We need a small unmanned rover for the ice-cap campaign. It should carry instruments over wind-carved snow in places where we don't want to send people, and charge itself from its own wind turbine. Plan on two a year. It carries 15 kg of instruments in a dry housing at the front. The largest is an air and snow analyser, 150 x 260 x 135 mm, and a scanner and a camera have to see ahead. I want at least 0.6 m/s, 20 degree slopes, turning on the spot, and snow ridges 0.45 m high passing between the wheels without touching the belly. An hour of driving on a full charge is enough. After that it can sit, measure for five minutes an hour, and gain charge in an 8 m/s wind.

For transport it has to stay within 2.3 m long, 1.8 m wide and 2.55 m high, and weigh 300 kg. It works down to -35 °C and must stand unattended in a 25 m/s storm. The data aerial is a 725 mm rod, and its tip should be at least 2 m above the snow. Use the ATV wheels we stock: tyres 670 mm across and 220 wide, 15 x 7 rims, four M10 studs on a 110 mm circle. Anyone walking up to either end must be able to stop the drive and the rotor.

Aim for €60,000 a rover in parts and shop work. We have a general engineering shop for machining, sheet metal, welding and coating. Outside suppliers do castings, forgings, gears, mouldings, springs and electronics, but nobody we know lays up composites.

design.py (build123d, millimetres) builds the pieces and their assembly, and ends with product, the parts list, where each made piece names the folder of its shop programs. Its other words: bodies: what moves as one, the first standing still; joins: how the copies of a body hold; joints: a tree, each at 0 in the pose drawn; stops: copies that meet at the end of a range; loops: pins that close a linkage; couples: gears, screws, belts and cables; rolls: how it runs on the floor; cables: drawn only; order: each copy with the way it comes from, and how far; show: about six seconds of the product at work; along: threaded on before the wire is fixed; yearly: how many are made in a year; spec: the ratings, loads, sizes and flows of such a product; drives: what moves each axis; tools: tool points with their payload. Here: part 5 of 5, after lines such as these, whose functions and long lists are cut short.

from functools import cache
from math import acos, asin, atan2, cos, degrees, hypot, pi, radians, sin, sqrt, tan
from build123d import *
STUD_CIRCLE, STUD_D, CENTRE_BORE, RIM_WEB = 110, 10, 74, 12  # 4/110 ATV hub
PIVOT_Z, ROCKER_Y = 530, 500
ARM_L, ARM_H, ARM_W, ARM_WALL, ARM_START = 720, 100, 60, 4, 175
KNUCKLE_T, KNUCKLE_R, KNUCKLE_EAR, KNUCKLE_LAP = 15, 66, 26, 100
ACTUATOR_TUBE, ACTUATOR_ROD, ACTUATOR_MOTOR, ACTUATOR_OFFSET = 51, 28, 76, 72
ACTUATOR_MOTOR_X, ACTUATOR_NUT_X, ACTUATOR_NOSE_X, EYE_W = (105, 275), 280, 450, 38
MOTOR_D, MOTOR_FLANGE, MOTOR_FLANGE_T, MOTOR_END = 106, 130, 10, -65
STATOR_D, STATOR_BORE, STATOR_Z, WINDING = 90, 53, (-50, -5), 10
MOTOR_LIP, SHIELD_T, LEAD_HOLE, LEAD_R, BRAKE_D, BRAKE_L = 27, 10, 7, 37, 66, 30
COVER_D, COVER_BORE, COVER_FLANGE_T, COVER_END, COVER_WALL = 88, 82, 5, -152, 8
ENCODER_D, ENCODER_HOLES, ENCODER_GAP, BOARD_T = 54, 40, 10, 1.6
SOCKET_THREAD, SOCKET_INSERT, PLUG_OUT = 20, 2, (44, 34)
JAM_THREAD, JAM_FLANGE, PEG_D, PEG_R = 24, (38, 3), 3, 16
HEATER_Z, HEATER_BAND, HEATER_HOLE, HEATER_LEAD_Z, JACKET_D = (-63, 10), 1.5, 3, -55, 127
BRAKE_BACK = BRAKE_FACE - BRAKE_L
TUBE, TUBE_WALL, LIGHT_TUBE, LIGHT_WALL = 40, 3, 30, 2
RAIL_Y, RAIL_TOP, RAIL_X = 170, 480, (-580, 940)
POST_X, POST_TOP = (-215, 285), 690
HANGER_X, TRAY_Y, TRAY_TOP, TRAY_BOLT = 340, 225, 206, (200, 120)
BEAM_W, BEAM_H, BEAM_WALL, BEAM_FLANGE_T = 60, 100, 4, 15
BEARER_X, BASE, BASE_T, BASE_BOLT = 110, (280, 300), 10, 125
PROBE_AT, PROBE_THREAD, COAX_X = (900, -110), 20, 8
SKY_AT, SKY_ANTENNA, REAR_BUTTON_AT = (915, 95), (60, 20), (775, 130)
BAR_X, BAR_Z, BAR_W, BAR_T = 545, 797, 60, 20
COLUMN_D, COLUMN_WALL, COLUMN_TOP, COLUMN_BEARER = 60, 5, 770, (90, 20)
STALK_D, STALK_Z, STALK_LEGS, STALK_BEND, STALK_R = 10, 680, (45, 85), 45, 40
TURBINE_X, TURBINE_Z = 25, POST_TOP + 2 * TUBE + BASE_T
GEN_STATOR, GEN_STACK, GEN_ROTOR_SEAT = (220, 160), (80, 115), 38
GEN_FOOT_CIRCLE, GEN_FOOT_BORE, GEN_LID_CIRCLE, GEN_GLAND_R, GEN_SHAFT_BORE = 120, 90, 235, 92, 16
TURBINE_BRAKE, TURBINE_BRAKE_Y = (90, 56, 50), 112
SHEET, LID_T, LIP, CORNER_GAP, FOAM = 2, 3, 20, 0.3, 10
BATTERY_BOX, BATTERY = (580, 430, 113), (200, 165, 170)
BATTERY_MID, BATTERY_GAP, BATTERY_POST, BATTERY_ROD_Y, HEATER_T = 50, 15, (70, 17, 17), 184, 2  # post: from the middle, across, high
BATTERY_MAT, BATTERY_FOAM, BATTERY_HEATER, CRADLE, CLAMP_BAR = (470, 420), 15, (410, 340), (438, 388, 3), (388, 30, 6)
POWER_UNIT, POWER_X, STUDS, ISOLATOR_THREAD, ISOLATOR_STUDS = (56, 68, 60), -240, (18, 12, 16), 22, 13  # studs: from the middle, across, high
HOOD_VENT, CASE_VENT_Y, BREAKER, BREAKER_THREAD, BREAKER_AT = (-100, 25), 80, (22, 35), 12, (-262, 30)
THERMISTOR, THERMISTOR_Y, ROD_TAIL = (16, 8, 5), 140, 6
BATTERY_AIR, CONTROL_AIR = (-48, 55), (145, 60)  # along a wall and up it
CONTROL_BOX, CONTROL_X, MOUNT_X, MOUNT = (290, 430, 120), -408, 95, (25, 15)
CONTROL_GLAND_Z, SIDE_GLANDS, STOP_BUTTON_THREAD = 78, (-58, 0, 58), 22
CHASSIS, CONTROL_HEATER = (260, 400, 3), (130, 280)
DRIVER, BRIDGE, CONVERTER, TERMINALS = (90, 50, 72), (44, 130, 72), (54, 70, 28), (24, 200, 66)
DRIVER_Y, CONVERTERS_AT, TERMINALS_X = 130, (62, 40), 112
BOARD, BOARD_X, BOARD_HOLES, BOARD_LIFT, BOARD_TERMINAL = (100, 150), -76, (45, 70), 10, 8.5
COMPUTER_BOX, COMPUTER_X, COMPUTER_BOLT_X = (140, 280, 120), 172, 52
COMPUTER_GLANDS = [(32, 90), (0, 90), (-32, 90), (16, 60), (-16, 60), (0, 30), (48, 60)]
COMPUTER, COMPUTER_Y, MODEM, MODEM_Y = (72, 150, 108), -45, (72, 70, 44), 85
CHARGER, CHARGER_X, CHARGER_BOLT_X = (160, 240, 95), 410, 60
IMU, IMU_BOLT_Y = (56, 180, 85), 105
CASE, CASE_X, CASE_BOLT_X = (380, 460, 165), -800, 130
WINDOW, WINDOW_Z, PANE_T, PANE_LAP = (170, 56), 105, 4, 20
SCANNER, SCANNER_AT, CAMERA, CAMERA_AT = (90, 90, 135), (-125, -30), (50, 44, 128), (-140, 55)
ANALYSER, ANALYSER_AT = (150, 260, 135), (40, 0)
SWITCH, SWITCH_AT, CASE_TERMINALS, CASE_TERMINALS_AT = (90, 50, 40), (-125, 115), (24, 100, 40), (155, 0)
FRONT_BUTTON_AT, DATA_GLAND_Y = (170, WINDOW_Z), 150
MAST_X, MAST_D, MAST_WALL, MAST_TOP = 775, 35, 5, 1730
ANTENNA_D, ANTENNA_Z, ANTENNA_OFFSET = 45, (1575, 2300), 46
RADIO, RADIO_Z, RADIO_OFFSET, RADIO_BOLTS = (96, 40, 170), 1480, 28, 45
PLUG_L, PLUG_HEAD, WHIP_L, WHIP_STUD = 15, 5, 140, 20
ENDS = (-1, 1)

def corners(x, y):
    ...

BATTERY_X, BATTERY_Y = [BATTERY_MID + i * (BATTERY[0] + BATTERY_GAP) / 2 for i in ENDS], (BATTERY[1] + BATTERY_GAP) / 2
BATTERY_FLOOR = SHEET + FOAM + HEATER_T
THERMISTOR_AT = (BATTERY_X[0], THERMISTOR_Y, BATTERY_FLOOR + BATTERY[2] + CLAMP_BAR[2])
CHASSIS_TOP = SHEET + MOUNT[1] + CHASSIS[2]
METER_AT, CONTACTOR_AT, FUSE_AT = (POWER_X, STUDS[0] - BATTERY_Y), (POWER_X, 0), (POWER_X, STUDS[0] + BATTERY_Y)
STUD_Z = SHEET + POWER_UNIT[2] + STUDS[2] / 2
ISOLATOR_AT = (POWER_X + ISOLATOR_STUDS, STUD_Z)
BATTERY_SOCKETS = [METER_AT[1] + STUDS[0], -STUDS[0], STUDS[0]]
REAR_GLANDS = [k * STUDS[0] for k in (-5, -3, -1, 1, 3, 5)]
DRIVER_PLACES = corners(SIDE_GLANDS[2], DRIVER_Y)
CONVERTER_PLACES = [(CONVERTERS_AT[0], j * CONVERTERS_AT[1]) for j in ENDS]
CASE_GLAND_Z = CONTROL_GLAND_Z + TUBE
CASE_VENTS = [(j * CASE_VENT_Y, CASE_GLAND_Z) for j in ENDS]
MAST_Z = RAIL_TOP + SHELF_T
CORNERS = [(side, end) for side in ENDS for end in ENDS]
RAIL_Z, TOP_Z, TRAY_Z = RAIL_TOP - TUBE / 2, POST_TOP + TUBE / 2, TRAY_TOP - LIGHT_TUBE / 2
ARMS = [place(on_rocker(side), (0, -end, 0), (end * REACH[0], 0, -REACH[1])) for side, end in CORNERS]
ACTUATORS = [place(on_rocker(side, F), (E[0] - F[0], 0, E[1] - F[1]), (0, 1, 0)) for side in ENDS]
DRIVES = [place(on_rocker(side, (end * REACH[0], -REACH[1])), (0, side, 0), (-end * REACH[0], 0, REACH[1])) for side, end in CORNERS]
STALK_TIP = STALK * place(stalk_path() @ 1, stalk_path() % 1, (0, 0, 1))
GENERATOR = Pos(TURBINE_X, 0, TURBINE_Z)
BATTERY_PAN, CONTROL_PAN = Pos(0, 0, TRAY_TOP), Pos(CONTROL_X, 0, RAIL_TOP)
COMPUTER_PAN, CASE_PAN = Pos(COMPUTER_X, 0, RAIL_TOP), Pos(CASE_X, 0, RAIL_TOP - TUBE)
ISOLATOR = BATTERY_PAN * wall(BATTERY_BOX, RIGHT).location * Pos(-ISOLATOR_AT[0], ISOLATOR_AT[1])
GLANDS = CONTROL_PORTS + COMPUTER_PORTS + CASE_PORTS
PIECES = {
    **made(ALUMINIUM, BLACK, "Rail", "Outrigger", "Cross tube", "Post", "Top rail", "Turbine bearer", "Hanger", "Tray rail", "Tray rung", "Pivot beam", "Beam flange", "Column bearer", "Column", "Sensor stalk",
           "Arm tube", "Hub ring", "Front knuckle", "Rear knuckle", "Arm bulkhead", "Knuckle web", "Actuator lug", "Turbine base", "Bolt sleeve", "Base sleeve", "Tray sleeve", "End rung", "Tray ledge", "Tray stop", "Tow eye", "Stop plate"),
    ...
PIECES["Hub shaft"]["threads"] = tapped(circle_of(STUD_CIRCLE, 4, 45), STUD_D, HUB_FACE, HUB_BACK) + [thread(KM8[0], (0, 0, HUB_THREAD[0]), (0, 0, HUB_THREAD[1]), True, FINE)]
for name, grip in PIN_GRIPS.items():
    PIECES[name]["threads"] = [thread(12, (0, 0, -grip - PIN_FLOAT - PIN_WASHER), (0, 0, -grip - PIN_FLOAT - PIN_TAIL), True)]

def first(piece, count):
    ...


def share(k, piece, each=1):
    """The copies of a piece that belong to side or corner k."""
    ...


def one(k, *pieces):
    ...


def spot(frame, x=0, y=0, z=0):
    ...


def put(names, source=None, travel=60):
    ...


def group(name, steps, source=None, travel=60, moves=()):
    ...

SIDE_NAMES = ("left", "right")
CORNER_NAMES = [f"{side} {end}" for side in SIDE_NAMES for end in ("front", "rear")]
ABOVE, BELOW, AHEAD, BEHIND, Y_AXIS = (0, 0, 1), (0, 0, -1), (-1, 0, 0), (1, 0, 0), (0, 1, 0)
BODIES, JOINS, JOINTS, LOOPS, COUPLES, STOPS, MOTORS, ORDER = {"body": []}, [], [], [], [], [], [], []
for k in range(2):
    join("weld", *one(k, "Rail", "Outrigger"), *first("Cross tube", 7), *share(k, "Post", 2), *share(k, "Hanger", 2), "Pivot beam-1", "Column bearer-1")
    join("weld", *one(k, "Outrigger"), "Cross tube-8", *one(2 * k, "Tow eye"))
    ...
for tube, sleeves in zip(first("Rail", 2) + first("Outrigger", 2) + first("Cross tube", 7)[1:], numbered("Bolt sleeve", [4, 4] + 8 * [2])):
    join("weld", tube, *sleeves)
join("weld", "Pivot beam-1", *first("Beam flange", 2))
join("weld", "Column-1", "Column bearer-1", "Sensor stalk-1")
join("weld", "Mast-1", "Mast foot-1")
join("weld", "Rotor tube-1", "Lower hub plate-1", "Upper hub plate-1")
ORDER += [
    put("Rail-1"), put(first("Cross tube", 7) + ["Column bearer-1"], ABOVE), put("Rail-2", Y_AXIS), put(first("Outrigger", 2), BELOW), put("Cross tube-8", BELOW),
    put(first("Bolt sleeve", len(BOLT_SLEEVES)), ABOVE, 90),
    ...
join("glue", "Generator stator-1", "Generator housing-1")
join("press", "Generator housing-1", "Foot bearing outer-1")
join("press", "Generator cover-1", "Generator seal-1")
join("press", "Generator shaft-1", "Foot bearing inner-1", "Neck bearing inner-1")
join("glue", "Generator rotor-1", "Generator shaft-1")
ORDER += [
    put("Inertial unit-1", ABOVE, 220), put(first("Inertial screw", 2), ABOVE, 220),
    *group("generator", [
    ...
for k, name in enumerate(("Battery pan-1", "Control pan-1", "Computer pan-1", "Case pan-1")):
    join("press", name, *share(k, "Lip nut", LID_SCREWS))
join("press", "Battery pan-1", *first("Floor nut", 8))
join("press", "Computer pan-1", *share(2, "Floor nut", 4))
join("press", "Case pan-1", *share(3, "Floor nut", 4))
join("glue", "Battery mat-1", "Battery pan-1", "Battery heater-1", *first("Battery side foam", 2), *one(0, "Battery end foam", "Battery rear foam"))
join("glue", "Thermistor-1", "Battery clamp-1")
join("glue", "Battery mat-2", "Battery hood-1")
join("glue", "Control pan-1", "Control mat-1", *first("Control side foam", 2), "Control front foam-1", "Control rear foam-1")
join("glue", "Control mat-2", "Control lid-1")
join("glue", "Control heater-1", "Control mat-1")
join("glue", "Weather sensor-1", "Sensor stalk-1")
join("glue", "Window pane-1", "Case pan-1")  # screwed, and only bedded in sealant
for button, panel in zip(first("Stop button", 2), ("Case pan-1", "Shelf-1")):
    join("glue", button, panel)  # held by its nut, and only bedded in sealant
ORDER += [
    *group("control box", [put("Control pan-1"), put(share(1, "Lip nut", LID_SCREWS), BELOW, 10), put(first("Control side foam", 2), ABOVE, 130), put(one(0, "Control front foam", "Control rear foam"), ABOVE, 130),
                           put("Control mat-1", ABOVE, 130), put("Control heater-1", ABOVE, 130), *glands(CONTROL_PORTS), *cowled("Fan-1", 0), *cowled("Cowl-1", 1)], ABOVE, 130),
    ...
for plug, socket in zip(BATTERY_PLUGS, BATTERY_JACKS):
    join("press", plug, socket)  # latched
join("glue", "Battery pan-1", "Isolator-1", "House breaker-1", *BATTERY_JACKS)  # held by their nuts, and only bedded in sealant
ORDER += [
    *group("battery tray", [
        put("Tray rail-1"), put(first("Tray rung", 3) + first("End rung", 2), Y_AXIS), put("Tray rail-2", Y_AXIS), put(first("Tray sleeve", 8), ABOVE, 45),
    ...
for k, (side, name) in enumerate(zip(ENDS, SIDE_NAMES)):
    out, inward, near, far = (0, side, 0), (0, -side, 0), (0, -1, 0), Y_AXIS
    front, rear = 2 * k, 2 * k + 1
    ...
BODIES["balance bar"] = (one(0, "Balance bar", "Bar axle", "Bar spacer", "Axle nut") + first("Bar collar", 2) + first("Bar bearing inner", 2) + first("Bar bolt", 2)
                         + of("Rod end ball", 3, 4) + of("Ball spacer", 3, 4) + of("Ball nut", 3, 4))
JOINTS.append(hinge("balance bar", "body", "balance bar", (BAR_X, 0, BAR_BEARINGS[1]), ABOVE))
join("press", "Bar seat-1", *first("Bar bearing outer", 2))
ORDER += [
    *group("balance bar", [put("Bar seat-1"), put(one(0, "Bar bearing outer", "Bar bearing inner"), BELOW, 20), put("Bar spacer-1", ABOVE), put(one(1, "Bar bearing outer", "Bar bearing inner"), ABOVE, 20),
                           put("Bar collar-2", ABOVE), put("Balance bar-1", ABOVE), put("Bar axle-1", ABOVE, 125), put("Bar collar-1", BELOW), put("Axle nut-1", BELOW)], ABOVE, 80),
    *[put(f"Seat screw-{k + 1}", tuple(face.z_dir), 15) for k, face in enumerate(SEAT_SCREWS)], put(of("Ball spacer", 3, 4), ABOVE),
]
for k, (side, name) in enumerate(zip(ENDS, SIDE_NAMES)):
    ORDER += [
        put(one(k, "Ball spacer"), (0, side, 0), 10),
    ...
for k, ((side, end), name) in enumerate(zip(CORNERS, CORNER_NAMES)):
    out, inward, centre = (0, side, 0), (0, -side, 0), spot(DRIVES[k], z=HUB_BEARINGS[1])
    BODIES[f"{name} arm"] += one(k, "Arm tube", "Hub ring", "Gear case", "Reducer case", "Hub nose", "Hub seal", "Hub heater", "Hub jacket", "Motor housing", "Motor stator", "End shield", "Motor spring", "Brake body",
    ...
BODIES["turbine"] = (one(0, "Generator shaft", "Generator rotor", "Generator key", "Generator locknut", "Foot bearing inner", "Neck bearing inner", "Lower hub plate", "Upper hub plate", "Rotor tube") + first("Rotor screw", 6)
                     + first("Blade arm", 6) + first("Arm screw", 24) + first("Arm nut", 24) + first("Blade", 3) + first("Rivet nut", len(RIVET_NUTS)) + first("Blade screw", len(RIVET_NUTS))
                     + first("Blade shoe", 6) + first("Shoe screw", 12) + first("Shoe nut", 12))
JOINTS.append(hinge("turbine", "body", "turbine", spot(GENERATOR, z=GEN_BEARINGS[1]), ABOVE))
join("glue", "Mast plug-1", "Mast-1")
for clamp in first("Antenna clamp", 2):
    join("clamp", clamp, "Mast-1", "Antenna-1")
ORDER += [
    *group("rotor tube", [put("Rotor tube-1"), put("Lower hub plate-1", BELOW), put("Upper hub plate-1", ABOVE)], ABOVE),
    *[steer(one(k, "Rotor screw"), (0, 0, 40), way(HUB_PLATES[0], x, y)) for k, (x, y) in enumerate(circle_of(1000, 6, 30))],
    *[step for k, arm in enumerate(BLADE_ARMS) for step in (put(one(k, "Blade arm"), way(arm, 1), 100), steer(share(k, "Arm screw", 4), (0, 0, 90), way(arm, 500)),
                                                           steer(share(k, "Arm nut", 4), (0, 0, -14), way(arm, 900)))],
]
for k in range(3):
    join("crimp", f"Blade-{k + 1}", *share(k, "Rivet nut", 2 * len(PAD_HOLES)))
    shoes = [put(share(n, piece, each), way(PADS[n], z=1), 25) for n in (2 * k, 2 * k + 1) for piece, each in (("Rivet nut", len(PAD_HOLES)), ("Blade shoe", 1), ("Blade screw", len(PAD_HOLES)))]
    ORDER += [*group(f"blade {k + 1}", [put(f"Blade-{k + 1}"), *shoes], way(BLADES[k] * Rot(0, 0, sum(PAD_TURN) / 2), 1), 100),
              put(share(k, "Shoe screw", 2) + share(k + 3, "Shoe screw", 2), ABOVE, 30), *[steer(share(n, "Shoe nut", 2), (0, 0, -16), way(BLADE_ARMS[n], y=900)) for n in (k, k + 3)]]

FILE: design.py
ORDER += [
    *group("shelf", [put("Shelf-1"), put(one(1, "Stop button") + ["Positioning antenna-1"], ABOVE), put(one(1, "Button nut") + ["Antenna nut-1"], BELOW)], ABOVE),
    put(first("Shelf screw", 4), ABOVE), put(first("Nut", 4), BELOW, 20), put("Snow probe-1", BELOW, 20), put("Probe nut-1", ABOVE, 20),
    put(f"Gland-{len(GLANDS) + 1}", BELOW), put(f"Gland nut-{len(GLANDS) + 1}", ABOVE, 20),
    *group("mast", [put("Mast-1"), put("Mast foot-1", BELOW), put("Radio-1", (0, -1, 0)), put(first("Radio screw", 2), Y_AXIS), put("Antenna clamp-1", ABOVE, 100), put("Antenna clamp-2", ABOVE, 50),
                    put("Mast plug-1", ABOVE), put("Whip-1", ABOVE, 30), put("Antenna-1", ABOVE, 150), put(first("Clamp screw", 4), (0, -1, 0), 30)], ABOVE),
    put(first("Mast screw", 4), ABOVE, 70), put(share(1, "Nut", 4), BELOW, 20),
]

# ---------------------------------------------------------------- cables; ties hold them to the tubes every 200 mm
CABLES = []
ORANGE, RED, DARK = "#d2601a rubber", "red rubber", "black rubber"


def leg(points, frame=Location(), body="body"):
    return body, [Vector(spot(frame, *point)) for point in points]


def cable(d, finish, *legs):
    """Each leg is tied to its body and turns its corners at a little over three diameters; from one leg to the next the cable hangs slack."""
    through = []
    for body, points in legs:
        ways = [(b - a).normalized() for a, b in zip(points, points[1:])]
        stations = [(points[0], ways[0])]
        for corner, before, after in zip(points[1:], ways, ways[1:]):
            reach = 3.2 * d * tan(radians(before.get_angle(after)) / 2)
            stations += [(corner - before * reach, before), (corner + after * reach, after)]
        through += [[body, [round(v, 2) for v in point], [round(v, 4) for v in heading]] for point, heading in stations + [(points[-1], ways[-1])]]
    CABLES.append({"d": d, "finish": finish, "through": through})


def shifted(point, x=0, y=0, z=0):
    return point[0] + x, point[1] + y, point[2] + z


POST_Z, POST_R, STUD_R = BATTERY_FLOOR + BATTERY[2] + BATTERY_POST[2] / 2, BATTERY_POST[1] / 2, STUDS[1] / 2
POSTS = [x + i * BATTERY_POST[0] for x in BATTERY_X for i in ENDS]
PORT_Z, TERMINAL_FACE, BOARD_TOP = RAIL_TOP + CONTROL_GLAND_Z, CONTROL_X + TERMINALS_X + TERMINALS[0] / 2, CHASSIS_TOP + BOARD_LIFT + BOARD_T + BOARD_TERMINAL
LANE_Y, LANE_Z, OVER_BEAM = RAIL_Y + TUBE / 2 + 5, [RAIL_TOP - 6 - 10 * k for k in range(4)], PIVOT_Z + BEAM_H / 2 + 25

# in the battery box, 25 mm2: four batteries in series, the fuse, isolator and contactor in the plus lead, the shunt in the minus lead
for j in ENDS:
    cable(10, RED, leg([(POSTS[1] + POST_R, j * BATTERY_Y, POST_Z), (POSTS[2] - POST_R, j * BATTERY_Y, POST_Z)], BATTERY_PAN))
    cable(10, RED if j > 0 else DARK, leg([(POSTS[0] - POST_R, j * BATTERY_Y, POST_Z), (POWER_X, j * BATTERY_Y, POST_Z), (POWER_X, j * BATTERY_Y, STUD_Z + STUDS[2] / 2)], BATTERY_PAN))
cable(10, RED, leg([(POSTS[3], POST_R - BATTERY_Y, POST_Z), (POSTS[3], BATTERY_Y - POST_R, POST_Z)], BATTERY_PAN))
ISOLATOR_TIPS = [spot(ISOLATOR, i * ISOLATOR_STUDS, 0, -SHEET - 56) for i in ENDS]
cable(10, RED, leg([spot(BATTERY_PAN, POWER_X, FUSE_AT[1] + STUDS[0] + STUD_R, STUD_Z), ISOLATOR_TIPS[1]]))
cable(10, RED, leg([ISOLATOR_TIPS[0], spot(BATTERY_PAN, POWER_X + 2 * ISOLATOR_STUDS, STUDS[0] + 2 * ISOLATOR_STUDS, STUD_Z), spot(BATTERY_PAN, POWER_X + 0.7 * STUD_R, STUDS[0] + 0.7 * STUD_R, STUD_Z)]))
for y, finish in zip(BATTERY_SOCKETS, (DARK, RED, ORANGE)):
    z, front, between = TRAY_TOP + STUD_Z, -BATTERY_BOX[0] / 2, RAIL_Z - 5
    if finish != ORANGE:
        cable(10, finish, leg([(POWER_X - STUD_R, y, z), (front + SOCKET_INSERT, y, z)]))
    cable(10, finish, leg([(front - PLUG_OUT[1], y, z + PLUG_OUT[0]), (front - PLUG_OUT[1], y, between), (-200, y, between), (-200, y, PORT_Z), (TERMINAL_FACE, y, PORT_Z)]))


def from_house_socket(d, finish, y, z, out, *points):
    """From a pole of the house socket, so far off its middle, out to this x and on through these points."""
    pole = (BATTERY_SOCKETS[2] + y, STUD_Z + z)
    cable(d, finish, leg([(SOCKET_INSERT - BATTERY_BOX[0] / 2, *pole), (out, *pole), *points], BATTERY_PAN))


UNIT_FACE, BREAKER_BACK, BAY_X = POWER_X - POWER_UNIT[0] / 2, BATTERY_BOX[1] / 2 - SHEET - BREAKER[1], -276
FEED = (ISOLATOR_AT[0] + ISOLATOR_STUDS, BREAKER_BACK - 14)
cable(4, RED, leg([(*FEED, STUD_Z - 5), (*FEED, BREAKER_AT[1]), (BREAKER_AT[0] + 5, FEED[1], BREAKER_AT[1]), (BREAKER_AT[0] + 5, BREAKER_BACK, BREAKER_AT[1])], BATTERY_PAN))
from_house_socket(4, RED, 4, 0, -273, (-273, 22, BREAKER_AT[1]), (-273, 150, BREAKER_AT[1]), (BREAKER_AT[0] - 5, FEED[1], BREAKER_AT[1]), (BREAKER_AT[0] - 5, BREAKER_BACK, BREAKER_AT[1]))
from_house_socket(2, DARK, -4, -3, BAY_X, (BAY_X, 14, 45), (UNIT_FACE, 14, 45))  # the contactor's coil
from_house_socket(2, DARK, -4, 0, BAY_X + 2, (BAY_X, -2, 45), (BAY_X, METER_AT[1], 30), (UNIT_FACE, METER_AT[1], 30))  # the meter's RS-485
from_house_socket(2, DARK, -1, -4, BAY_X - 2, (BAY_X - 2, 17, BATTERY_FLOOR - 1), (BAY_X - 2, 54, BATTERY_FLOOR - 1), (-200, 54, BATTERY_FLOOR - 1), (-200, 0, BATTERY_FLOOR - 1),
                  (BATTERY_MID - BATTERY_HEATER[0] / 2, 0, BATTERY_FLOOR - 1))  # the heater
THERMISTOR_END = shifted(THERMISTOR_AT, -THERMISTOR[0] / 2, z=THERMISTOR[2] / 2)
from_house_socket(2, DARK, -1, 4, BAY_X, (BAY_X, 17, 205), (-215, BATTERY_Y, 205), (-160, BATTERY_Y, 205), shifted(THERMISTOR_END, -25), THERMISTOR_END)

# in the control box: plus and minus of 4 mm2, and a lead for CAN and 24 V, to each driver and the bridge
FEED_X = TERMINALS_X - TERMINALS[0] / 2
for n, finish in enumerate((RED, DARK, "grey rubber")):
    for x, y in DRIVER_PLACES:
        z, lane = (52 if x < 0 else 70) + 6 * n, 75 * y / DRIVER_Y
        cable(5, finish, leg([(FEED_X, lane, z), (x, lane, z), (x, y * (1 - DRIVER[1] / 2 / DRIVER_Y), z)], CONTROL_PAN))
    cable(5, finish, leg([(FEED_X, 0, 56 + 6 * n), (BRIDGE[0] / 2, 0, 56 + 6 * n)], CONTROL_PAN))
for x, y in CONVERTER_PLACES:
    cable(5, RED, leg([(FEED_X, y, 32), (x + CONVERTER[0] / 2, y, 32)], CONTROL_PAN))
for d, x, y in ((5, 38, -60), (3, -40, -50), (5, 38, -30), (3, 38, 2), (4, 38, 26), (3, 38, 52), (3, -40, 45)):  # 12 V, thermistor, coil and heaters, meter, computer, CAN, stop loops
    cable(d, DARK, leg([(TERMINALS_X, y, CHASSIS_TOP + TERMINALS[2]), (TERMINALS_X, y, 104), (BOARD_X + x, y, 104), (BOARD_X + x, y, BOARD_TOP)], CONTROL_PAN))
cable(2, DARK, leg([(BOARD_X - 40, -36, BOARD_TOP), (BOARD_X - 40, -36, CONTROL_AIR[1]), (BOARD_X - 40, -CONTROL_AIR[0], CONTROL_AIR[1]), (-CONTROL_BOX[0] / 2, -CONTROL_AIR[0], CONTROL_AIR[1])], CONTROL_PAN))  # fan
cable(2, DARK, leg([(CONTROL_HEATER[0] / 2, 0, SHEET + FOAM + 1), (CHASSIS[0] / 2 + 1.5, 0, SHEET + FOAM + 1), (CHASSIS[0] / 2 + 1.5, 0, 36), (TERMINALS_X + TERMINALS[0] / 2, 0, 36)], CONTROL_PAN))

# to the hubs and actuators: down the beam beside the pivot, a slack loop, and along the arm
for k, ((side, end), name) in enumerate(zip(CORNERS, CORNER_NAMES)):
    x, lane, drop, inboard = CONTROL_X + end * SIDE_GLANDS[2], side * (335 - 35 * end), end * (BEAM_W / 2 + 8), side * end
    beside, plug = inboard * (ARM_W / 2 + KNUCKLE_T + 6), inboard * (PLUG_OUT[1] - COVER_END)
    cable(10, ORANGE, leg([(x, side * (DRIVER_Y + DRIVER[1] / 2), PORT_Z), (x, lane, PORT_Z), (-240, lane, PORT_Z), (-140, lane, OVER_BEAM), (drop, lane, OVER_BEAM), (drop, lane, PIVOT_Z)]),
          leg([(300, 20, beside), (440, 20, beside), (ARM_L - 110, 0, plug), (ARM_L - PLUG_OUT[0], 0, plug)], ARMS[k], f"{name} arm"))
    socket, turn, past = COVER_END + SOCKET_INSERT, COVER_END + COVER_WALL + JAM_FLANGE[1] + 6, LEAD_R + 2.3
    for n, ((u, v), colour) in enumerate(zip(corners(1.25, 1.25), (ORANGE, ORANGE, ORANGE, DARK))):  # three phases and the Hall sensors, in a service loop
        z = turn + 2.5 * n
        cable(2.4, colour, leg([(3 + u, v, socket), (3 + u, v, z), (3, -27, z), (26, -27, z), (LEAD_R + u, v, z), (LEAD_R + u, v, STATOR_Z[0] - WINDING)], DRIVES[k], f"{name} arm"))
    cable(2, DARK, leg([(-4, -2, socket), (-4, -2, turn), (-30, 6, turn), (-10, 28.5, turn), (-10, 28.5, BRAKE_BACK)], DRIVES[k], f"{name} arm"))  # brake
    cable(2, DARK, leg([(-1, 4, socket), (-1, 4, turn - 2), (-19, 4, turn + 4), (-19, 22, turn + 7), (0, 22, turn + 8), (0, 7, turn + 9), (0, 7, BRAKE_BACK - ENCODER_GAP - BOARD_T)],
                       DRIVES[k], f"{name} arm"))  # encoder
    cable(2, DARK, leg([(2, 4.5, socket), (2, 4.5, turn), (16, 24, turn), (0, past, turn), (0, past, HEATER_LEAD_Z), (0, MOTOR_D / 2, HEATER_LEAD_Z)], DRIVES[k], f"{name} arm"))  # heater
for k, (side, name) in enumerate(zip(ENDS, SIDE_NAMES)):
    cable(8, ORANGE, leg([(CONTROL_X, side * BRIDGE[1] / 2, PORT_Z), (CONTROL_X, side * 335, PORT_Z), (-BEAM_W / 2 - 8, side * 335, PORT_Z), (-BEAM_W / 2 - 8, side * 335, PORT_Z + 28)]),
          leg([(0, -ACTUATOR_OFFSET, ACTUATOR_MOTOR_X[1] + 10), (0, -ACTUATOR_OFFSET, ACTUATOR_MOTOR_X[1])], ACTUATORS[k], f"{name} actuator case"))

# generator, charge controller and instruments
GEN_LEAD, CHARGER_FACE = spot(GENERATOR, GEN_GLAND_R, 0, GEN_STACK[0] - WINDING), (CHARGER_X, -CHARGER[1] / 2, RAIL_TOP + 45)
BRAKE_SIDES = [spot(GENERATOR, 25, TURBINE_BRAKE_Y + j * TURBINE_BRAKE[1] / 2, -BASE_T - 30) for j in ENDS]
cable(7, ORANGE, leg([GEN_LEAD, (GEN_LEAD[0], 0, TURBINE_Z + 6), (GEN_LEAD[0], 90, TURBINE_Z + 6), shifted(BRAKE_SIDES[1], y=38, z=46), shifted(BRAKE_SIDES[1], y=38), BRAKE_SIDES[1]]))
cable(7, ORANGE, leg([BRAKE_SIDES[0], shifted(BRAKE_SIDES[0], y=-50), (240, -100, POST_TOP - 30), (CHARGER_X - 40, -RAIL_Y, POST_TOP - 30), shifted(CHARGER_FACE, -40, -50), shifted(CHARGER_FACE, -40)]))
cable(10, ORANGE, leg([CHARGER_FACE, (CHARGER_X, -LANE_Y - 15, CHARGER_FACE[2]), (CHARGER_X - 60, -LANE_Y - 1, LANE_Z[1]), (-70, -LANE_Y - 1, LANE_Z[1]), (-150, -LANE_Y - 1, PORT_Z), (-150, REAR_GLANDS[0], PORT_Z),
                       (TERMINAL_FACE, REAR_GLANDS[0], PORT_Z)]))

cable(5, DARK, leg([(*SKY_AT, MAST_Z - 12), (*SKY_AT, RAIL_TOP - 65), (700, -120, RAIL_TOP - 65), (640, -LANE_Y - 10, RAIL_TOP - 55), (560, -LANE_Y, LANE_Z[2]), (100, -LANE_Y, LANE_Z[2]), (45, -LANE_Y - 12, LANE_Z[2]),
                    (45, -LANE_Y - 12, OVER_BEAM + 20), (0, -RAIL_Y + 20, OVER_BEAM + 20), (0, -IMU[1] / 2, OVER_BEAM + 20)]))
OUTER_LANE = LANE_Y + 9
for x, z, onward in ((4, LANE_Z[3], [(-120, OUTER_LANE, LANE_Z[3]), (-175, OUTER_LANE + 6, PORT_Z), (-175, REAR_GLANDS[5], PORT_Z), (TERMINAL_FACE, REAR_GLANDS[5], PORT_Z)]),  # the stop loops
                     (-4, LANE_Z[2], [(POST_X[1], OUTER_LANE, LANE_Z[2]), (POST_X[1], OUTER_LANE, POST_TOP - 15), (POST_X[1] - 50, OUTER_LANE, POST_TOP - 15),
                                      (170, TURBINE_BRAKE_Y, POST_TOP - 15), (TURBINE_X, TURBINE_BRAKE_Y, POST_TOP - 15),
                                      (TURBINE_X, TURBINE_BRAKE_Y, TURBINE_Z - BASE_T - TURBINE_BRAKE[2])])):
    under_button = (REAR_BUTTON_AT[0], REAR_BUTTON_AT[1] + x)
    cable(5, DARK, leg([(*under_button, MAST_Z - 42), (*under_button, z - 34), (700, under_button[1], z - 34), (640, OUTER_LANE + 6, z - 20), (580, OUTER_LANE, z), *onward]))
STRIP_X, STRIP_TOP, STRIP_END = CASE_TERMINALS_AT[0], SHEET + CASE_TERMINALS[2], CASE_TERMINALS[1] / 2
cable(8, DARK, leg([spot(CONTROL_PAN, BOARD_X - 30, 0, BOARD_TOP), (CONTROL_X + BOARD_X - 30, 0, PORT_Z), (CASE_X + STRIP_X, 0, PORT_Z), spot(CASE_PAN, STRIP_X, 0, STRIP_TOP)]))
for y, z in CASE_VENTS:  # the analyser's air hoses, in and out
    cable(6, "clear", leg([(ANALYSER_AT[0] + ANALYSER[0] / 2, y, z), (CASE[0] / 2 - 8, y, z)], CASE_PAN))
for j, finish in zip(ENDS, (DARK, RED)):  # its minus and plus
    cable(4, finish, leg([(STRIP_X, 30 * j, STRIP_TOP), (STRIP_X, 30 * j, 95), (ANALYSER_AT[0] + ANALYSER[0] / 2, 30 * j, 95)], CASE_PAN))
cable(4, DARK, leg([(STRIP_X, STRIP_END, 25), (STRIP_X, 140, 25), (-45, 140, 25), (-60, SWITCH_AT[1], 25), (SWITCH_AT[0] + SWITCH[0] / 2, SWITCH_AT[1], 25)], CASE_PAN))
cable(4, DARK, leg([(STRIP_X, -STRIP_END, 25), (STRIP_X, -FRONT_BUTTON_AT[0], 25), (-110, -FRONT_BUTTON_AT[0], 25), (-110, -FRONT_BUTTON_AT[0], WINDOW_Z), (42 - CASE[0] / 2, -FRONT_BUTTON_AT[0], WINDOW_Z)], CASE_PAN))
for size, (_, y), x in ((SCANNER, SCANNER_AT, -97), (CAMERA, CAMERA_AT, -140)):
    cable(5, DARK, leg([(x, y + size[1] / 2, 25), (x, SWITCH_AT[1] - SWITCH[1] / 2, 25)], CASE_PAN))


def from_computer(n, out):
    """From the computer, or the modem, through gland n and so far beyond the box's middle."""
    u, z = COMPUTER_GLANDS[n]
    unit_face = COMPUTER_Y + COMPUTER[1] / 2 if z > MODEM[2] else MODEM_Y + MODEM[1] / 2
    if abs(u) > COMPUTER[0] / 2:
        return [(COMPUTER_X - u / 2, unit_face, RAIL_TOP + z)] + [(COMPUTER_X - u, y, RAIL_TOP + z) for y in (MODEM_Y, out)]
    return [(COMPUTER_X - u, y, RAIL_TOP + z) for y in (unit_face, out)]


cable(6, DARK, leg([(0, COMPUTER_Y + COMPUTER[1] / 2, 30), (0, MODEM_Y - MODEM[1] / 2, 30)], COMPUTER_PAN))
cable(8, ORANGE, leg(from_computer(0, LANE_Y + 15) + [(70, LANE_Y, LANE_Z[1]), (-70, LANE_Y, LANE_Z[1]), (-150, LANE_Y, PORT_Z), (-150, REAR_GLANDS[4], PORT_Z), (TERMINAL_FACE, REAR_GLANDS[4], PORT_Z)]))
cable(6, DARK, leg(from_computer(1, LANE_Y + 35) + [(0, LANE_Y + 35, OVER_BEAM + 20), (0, IMU[1] / 2, OVER_BEAM + 20)]))
cable(6, DARK, leg(from_computer(2, LANE_Y + 10) + [(330, LANE_Y, LANE_Z[0]), (600, LANE_Y, LANE_Z[0]), (650, LANE_Y, RAIL_TOP + 40), (MAST_X - 60, -MAST_D / 2 - 4, RAIL_TOP + 40),
                                                    (MAST_X, -MAST_D / 2 - 4, RAIL_TOP + 90), (MAST_X, -MAST_D / 2 - 4, RADIO_Z - RADIO[2] / 2)]))
cable(5, DARK, leg(from_computer(3, LANE_Y + 30) + [(300, LANE_Y, LANE_Z[2]), (640, LANE_Y, LANE_Z[2]), (690, LANE_Y + 20, RAIL_TOP + 30), (850, RAIL_Y, RAIL_TOP + 35), (850, PROBE_AT[1], RAIL_TOP + 35),
                                                    (*PROBE_AT, RAIL_TOP + 35), (*PROBE_AT, RAIL_TOP + 12)]))
DATA_WAY = [spot(CASE_PAN, *point) for point in ((235, 235, CASE_GLAND_Z), (235, DATA_GLAND_Y, CASE_GLAND_Z), (120, DATA_GLAND_Y, CASE_GLAND_Z), (0, 165, 25), (-100, 165, 25), (-100, SWITCH_AT[1] + SWITCH[1] / 2, 25))]
cable(6, DARK, leg(from_computer(6, LANE_Y + 25) + [(40, LANE_Y, LANE_Z[2]), (-500, LANE_Y, LANE_Z[2]), (*DATA_WAY[0][:2], LANE_Z[2]), *DATA_WAY]))  # Ethernet
SENSOR_LEAD = spot(STALK_TIP, 0, -14, 10)
cable(5, DARK, leg(from_computer(4, LANE_Y + 20) + [(315, LANE_Y, LANE_Z[1]), (BAR_X - 40, LANE_Y, LANE_Z[1]), (BAR_X, LANE_Y, RAIL_TOP + 25), (BAR_X, COLUMN_D / 2 + 3, RAIL_TOP + 25),
                                                    (BAR_X, COLUMN_D / 2 + 3, STALK_Z), (SENSOR_LEAD[0], COLUMN_D / 2 + 3, SENSOR_LEAD[2]), (SENSOR_LEAD[0], 0, SENSOR_LEAD[2])]))
cable(5, DARK, leg(from_computer(5, LANE_Y) + [(260, LANE_Y, LANE_Z[3]), (620, LANE_Y, LANE_Z[3]), (680, LANE_Y, RAIL_TOP - 70), (MAST_X, 0, RAIL_TOP - 70), (MAST_X, 0, RAIL_TOP + 30),
                                               (MAST_X + COAX_X, 0, RAIL_TOP + 60), (MAST_X + COAX_X, 0, MAST_TOP - 70), (MAST_X, 0, MAST_TOP - 40), (MAST_X, 0, MAST_TOP + PLUG_HEAD - WHIP_STUD)]))
cable(4, DARK, leg([(MAST_X + ANTENNA_OFFSET, -MAST_D / 2 - 3, RADIO_Z + RADIO[2] / 2), (MAST_X + ANTENNA_OFFSET, -MAST_D / 2 - 3, ANTENNA_Z[0])]))

product = {
    "name": "Four-wheeled with a wind turbine",
    "yearly": 2,
    "pieces": PIECES,
    "bodies": BODIES,
    "joins": JOINS,
    "joints": JOINTS,
    "loops": LOOPS,
    "couples": COUPLES,
    "stops": STOPS,
    "drives": MOTORS,
    "rolls": {"along": list(AHEAD), "wheels": [[f"{name} wheel", f"Tyre-{k + 1}"] for k, name in enumerate(CORNER_NAMES)]},
    "tools": [{"on": "Case pan-1", "at": spot(CASE_PAN, z=CASE[2] / 2), "payload_kg": 15}],
    # Rails
    #   48 V battery, 36 Ah: four batteries in series, through the isolator, a 175 A breaker that is reset from outside; the 250 A fuse behind it opens only on a dead short.
    #     The turbine charges it at 4 A through the turbine brake and the charge controller.
    #   48 V drives, 140 A peak: through the contactor; terminal block to the actuator bridge (20 A) and the four motor drivers, which are set to 30 A peak: 450 N m at a wheel,
    #     and the rating of its plug. Each driver also switches its hub's 80 W heater, for half an hour before a cold start and at no other time.
    #   48 V house, 10 A: from the isolator, through the 20 A house breaker and the house plug to the charge controller, and back from its load output, which cuts off at 46 V;
    #     the two converters, and the heaters of the batteries (60 W) and the control box (25 W).
    #   24 V, 5 A: the four brakes, through the drivers' brake outputs.
    #   12 V, 10 A: to the management board, which fuses four branches: its logic (1 A); contactor coil and fan (0.6 of 2 A); instrument case (2.8 of 5 A, switched);
    #     computer, modem, radio and inertial unit (2.8 of 5 A, switched).
    # Parked, the board sheds both switched branches but for five minutes an hour, and heats only on wind that the battery can't take: 6 W, against 55 W from a wind of 8 m/s.
    # Each hub: motor, Hall sensors, brake, encoder and heater to its own driver, by one 10 mm hybrid cable and the M23 plug.
    # Each actuator: motor, limit switches and potentiometer to one half of the bridge, by one 8 mm cable.
    # Stop buttons, at the nose and on the shelf: their first contacts lie in series with the contactor's coil, their second in the turbine brake's stop loop.
    # The turbine brake shorts the generator's phases when that loop opens or the rotor passes 240 rpm, with or without battery and charge controller.
    # Coil, power meter (RS-485), battery heater and thermistor (by the house plug), fan, drivers and bridge (CAN) and the instrument case to the management board;
    # scanner and camera (by the Ethernet switch and its own cable), inertial unit, radio, snow probe and weather sensor to the computer;
    # the positioning antenna to the inertial unit; the whip to the modem, by a lead inside the mast.
    "cables": CABLES,
    # Screws in tapped holes, studs and slotted locknuts are set in threadlocker; screws through a box's wall, and the flanges of the drives and the generator, in sealant
    "order": ORDER,
    "show": [
        {"move": {"roll": 700, "turbine": -360}, "seconds": 2},
        {"move": {"left stance": 70, "right stance": 70, "turbine": -720}, "seconds": 1.5},
        {"move": {"left rocker": 12, "turbine": -1080}, "seconds": 1},
        {"move": {"left rocker": 0, "left stance": 0, "right stance": 0, "turbine": -1440}, "seconds": 1.5},
    ],
    "spec": {"grams": 300000, "size": [None, 1600, 2300], "volts": 48, "mates": [["Hub shaft-1", f"PCD {STUD_CIRCLE}"]],
             "hot": dict.fromkeys(first("Hub heater", 4) + one(0, "Battery heater", "Control heater"), 30)},
}
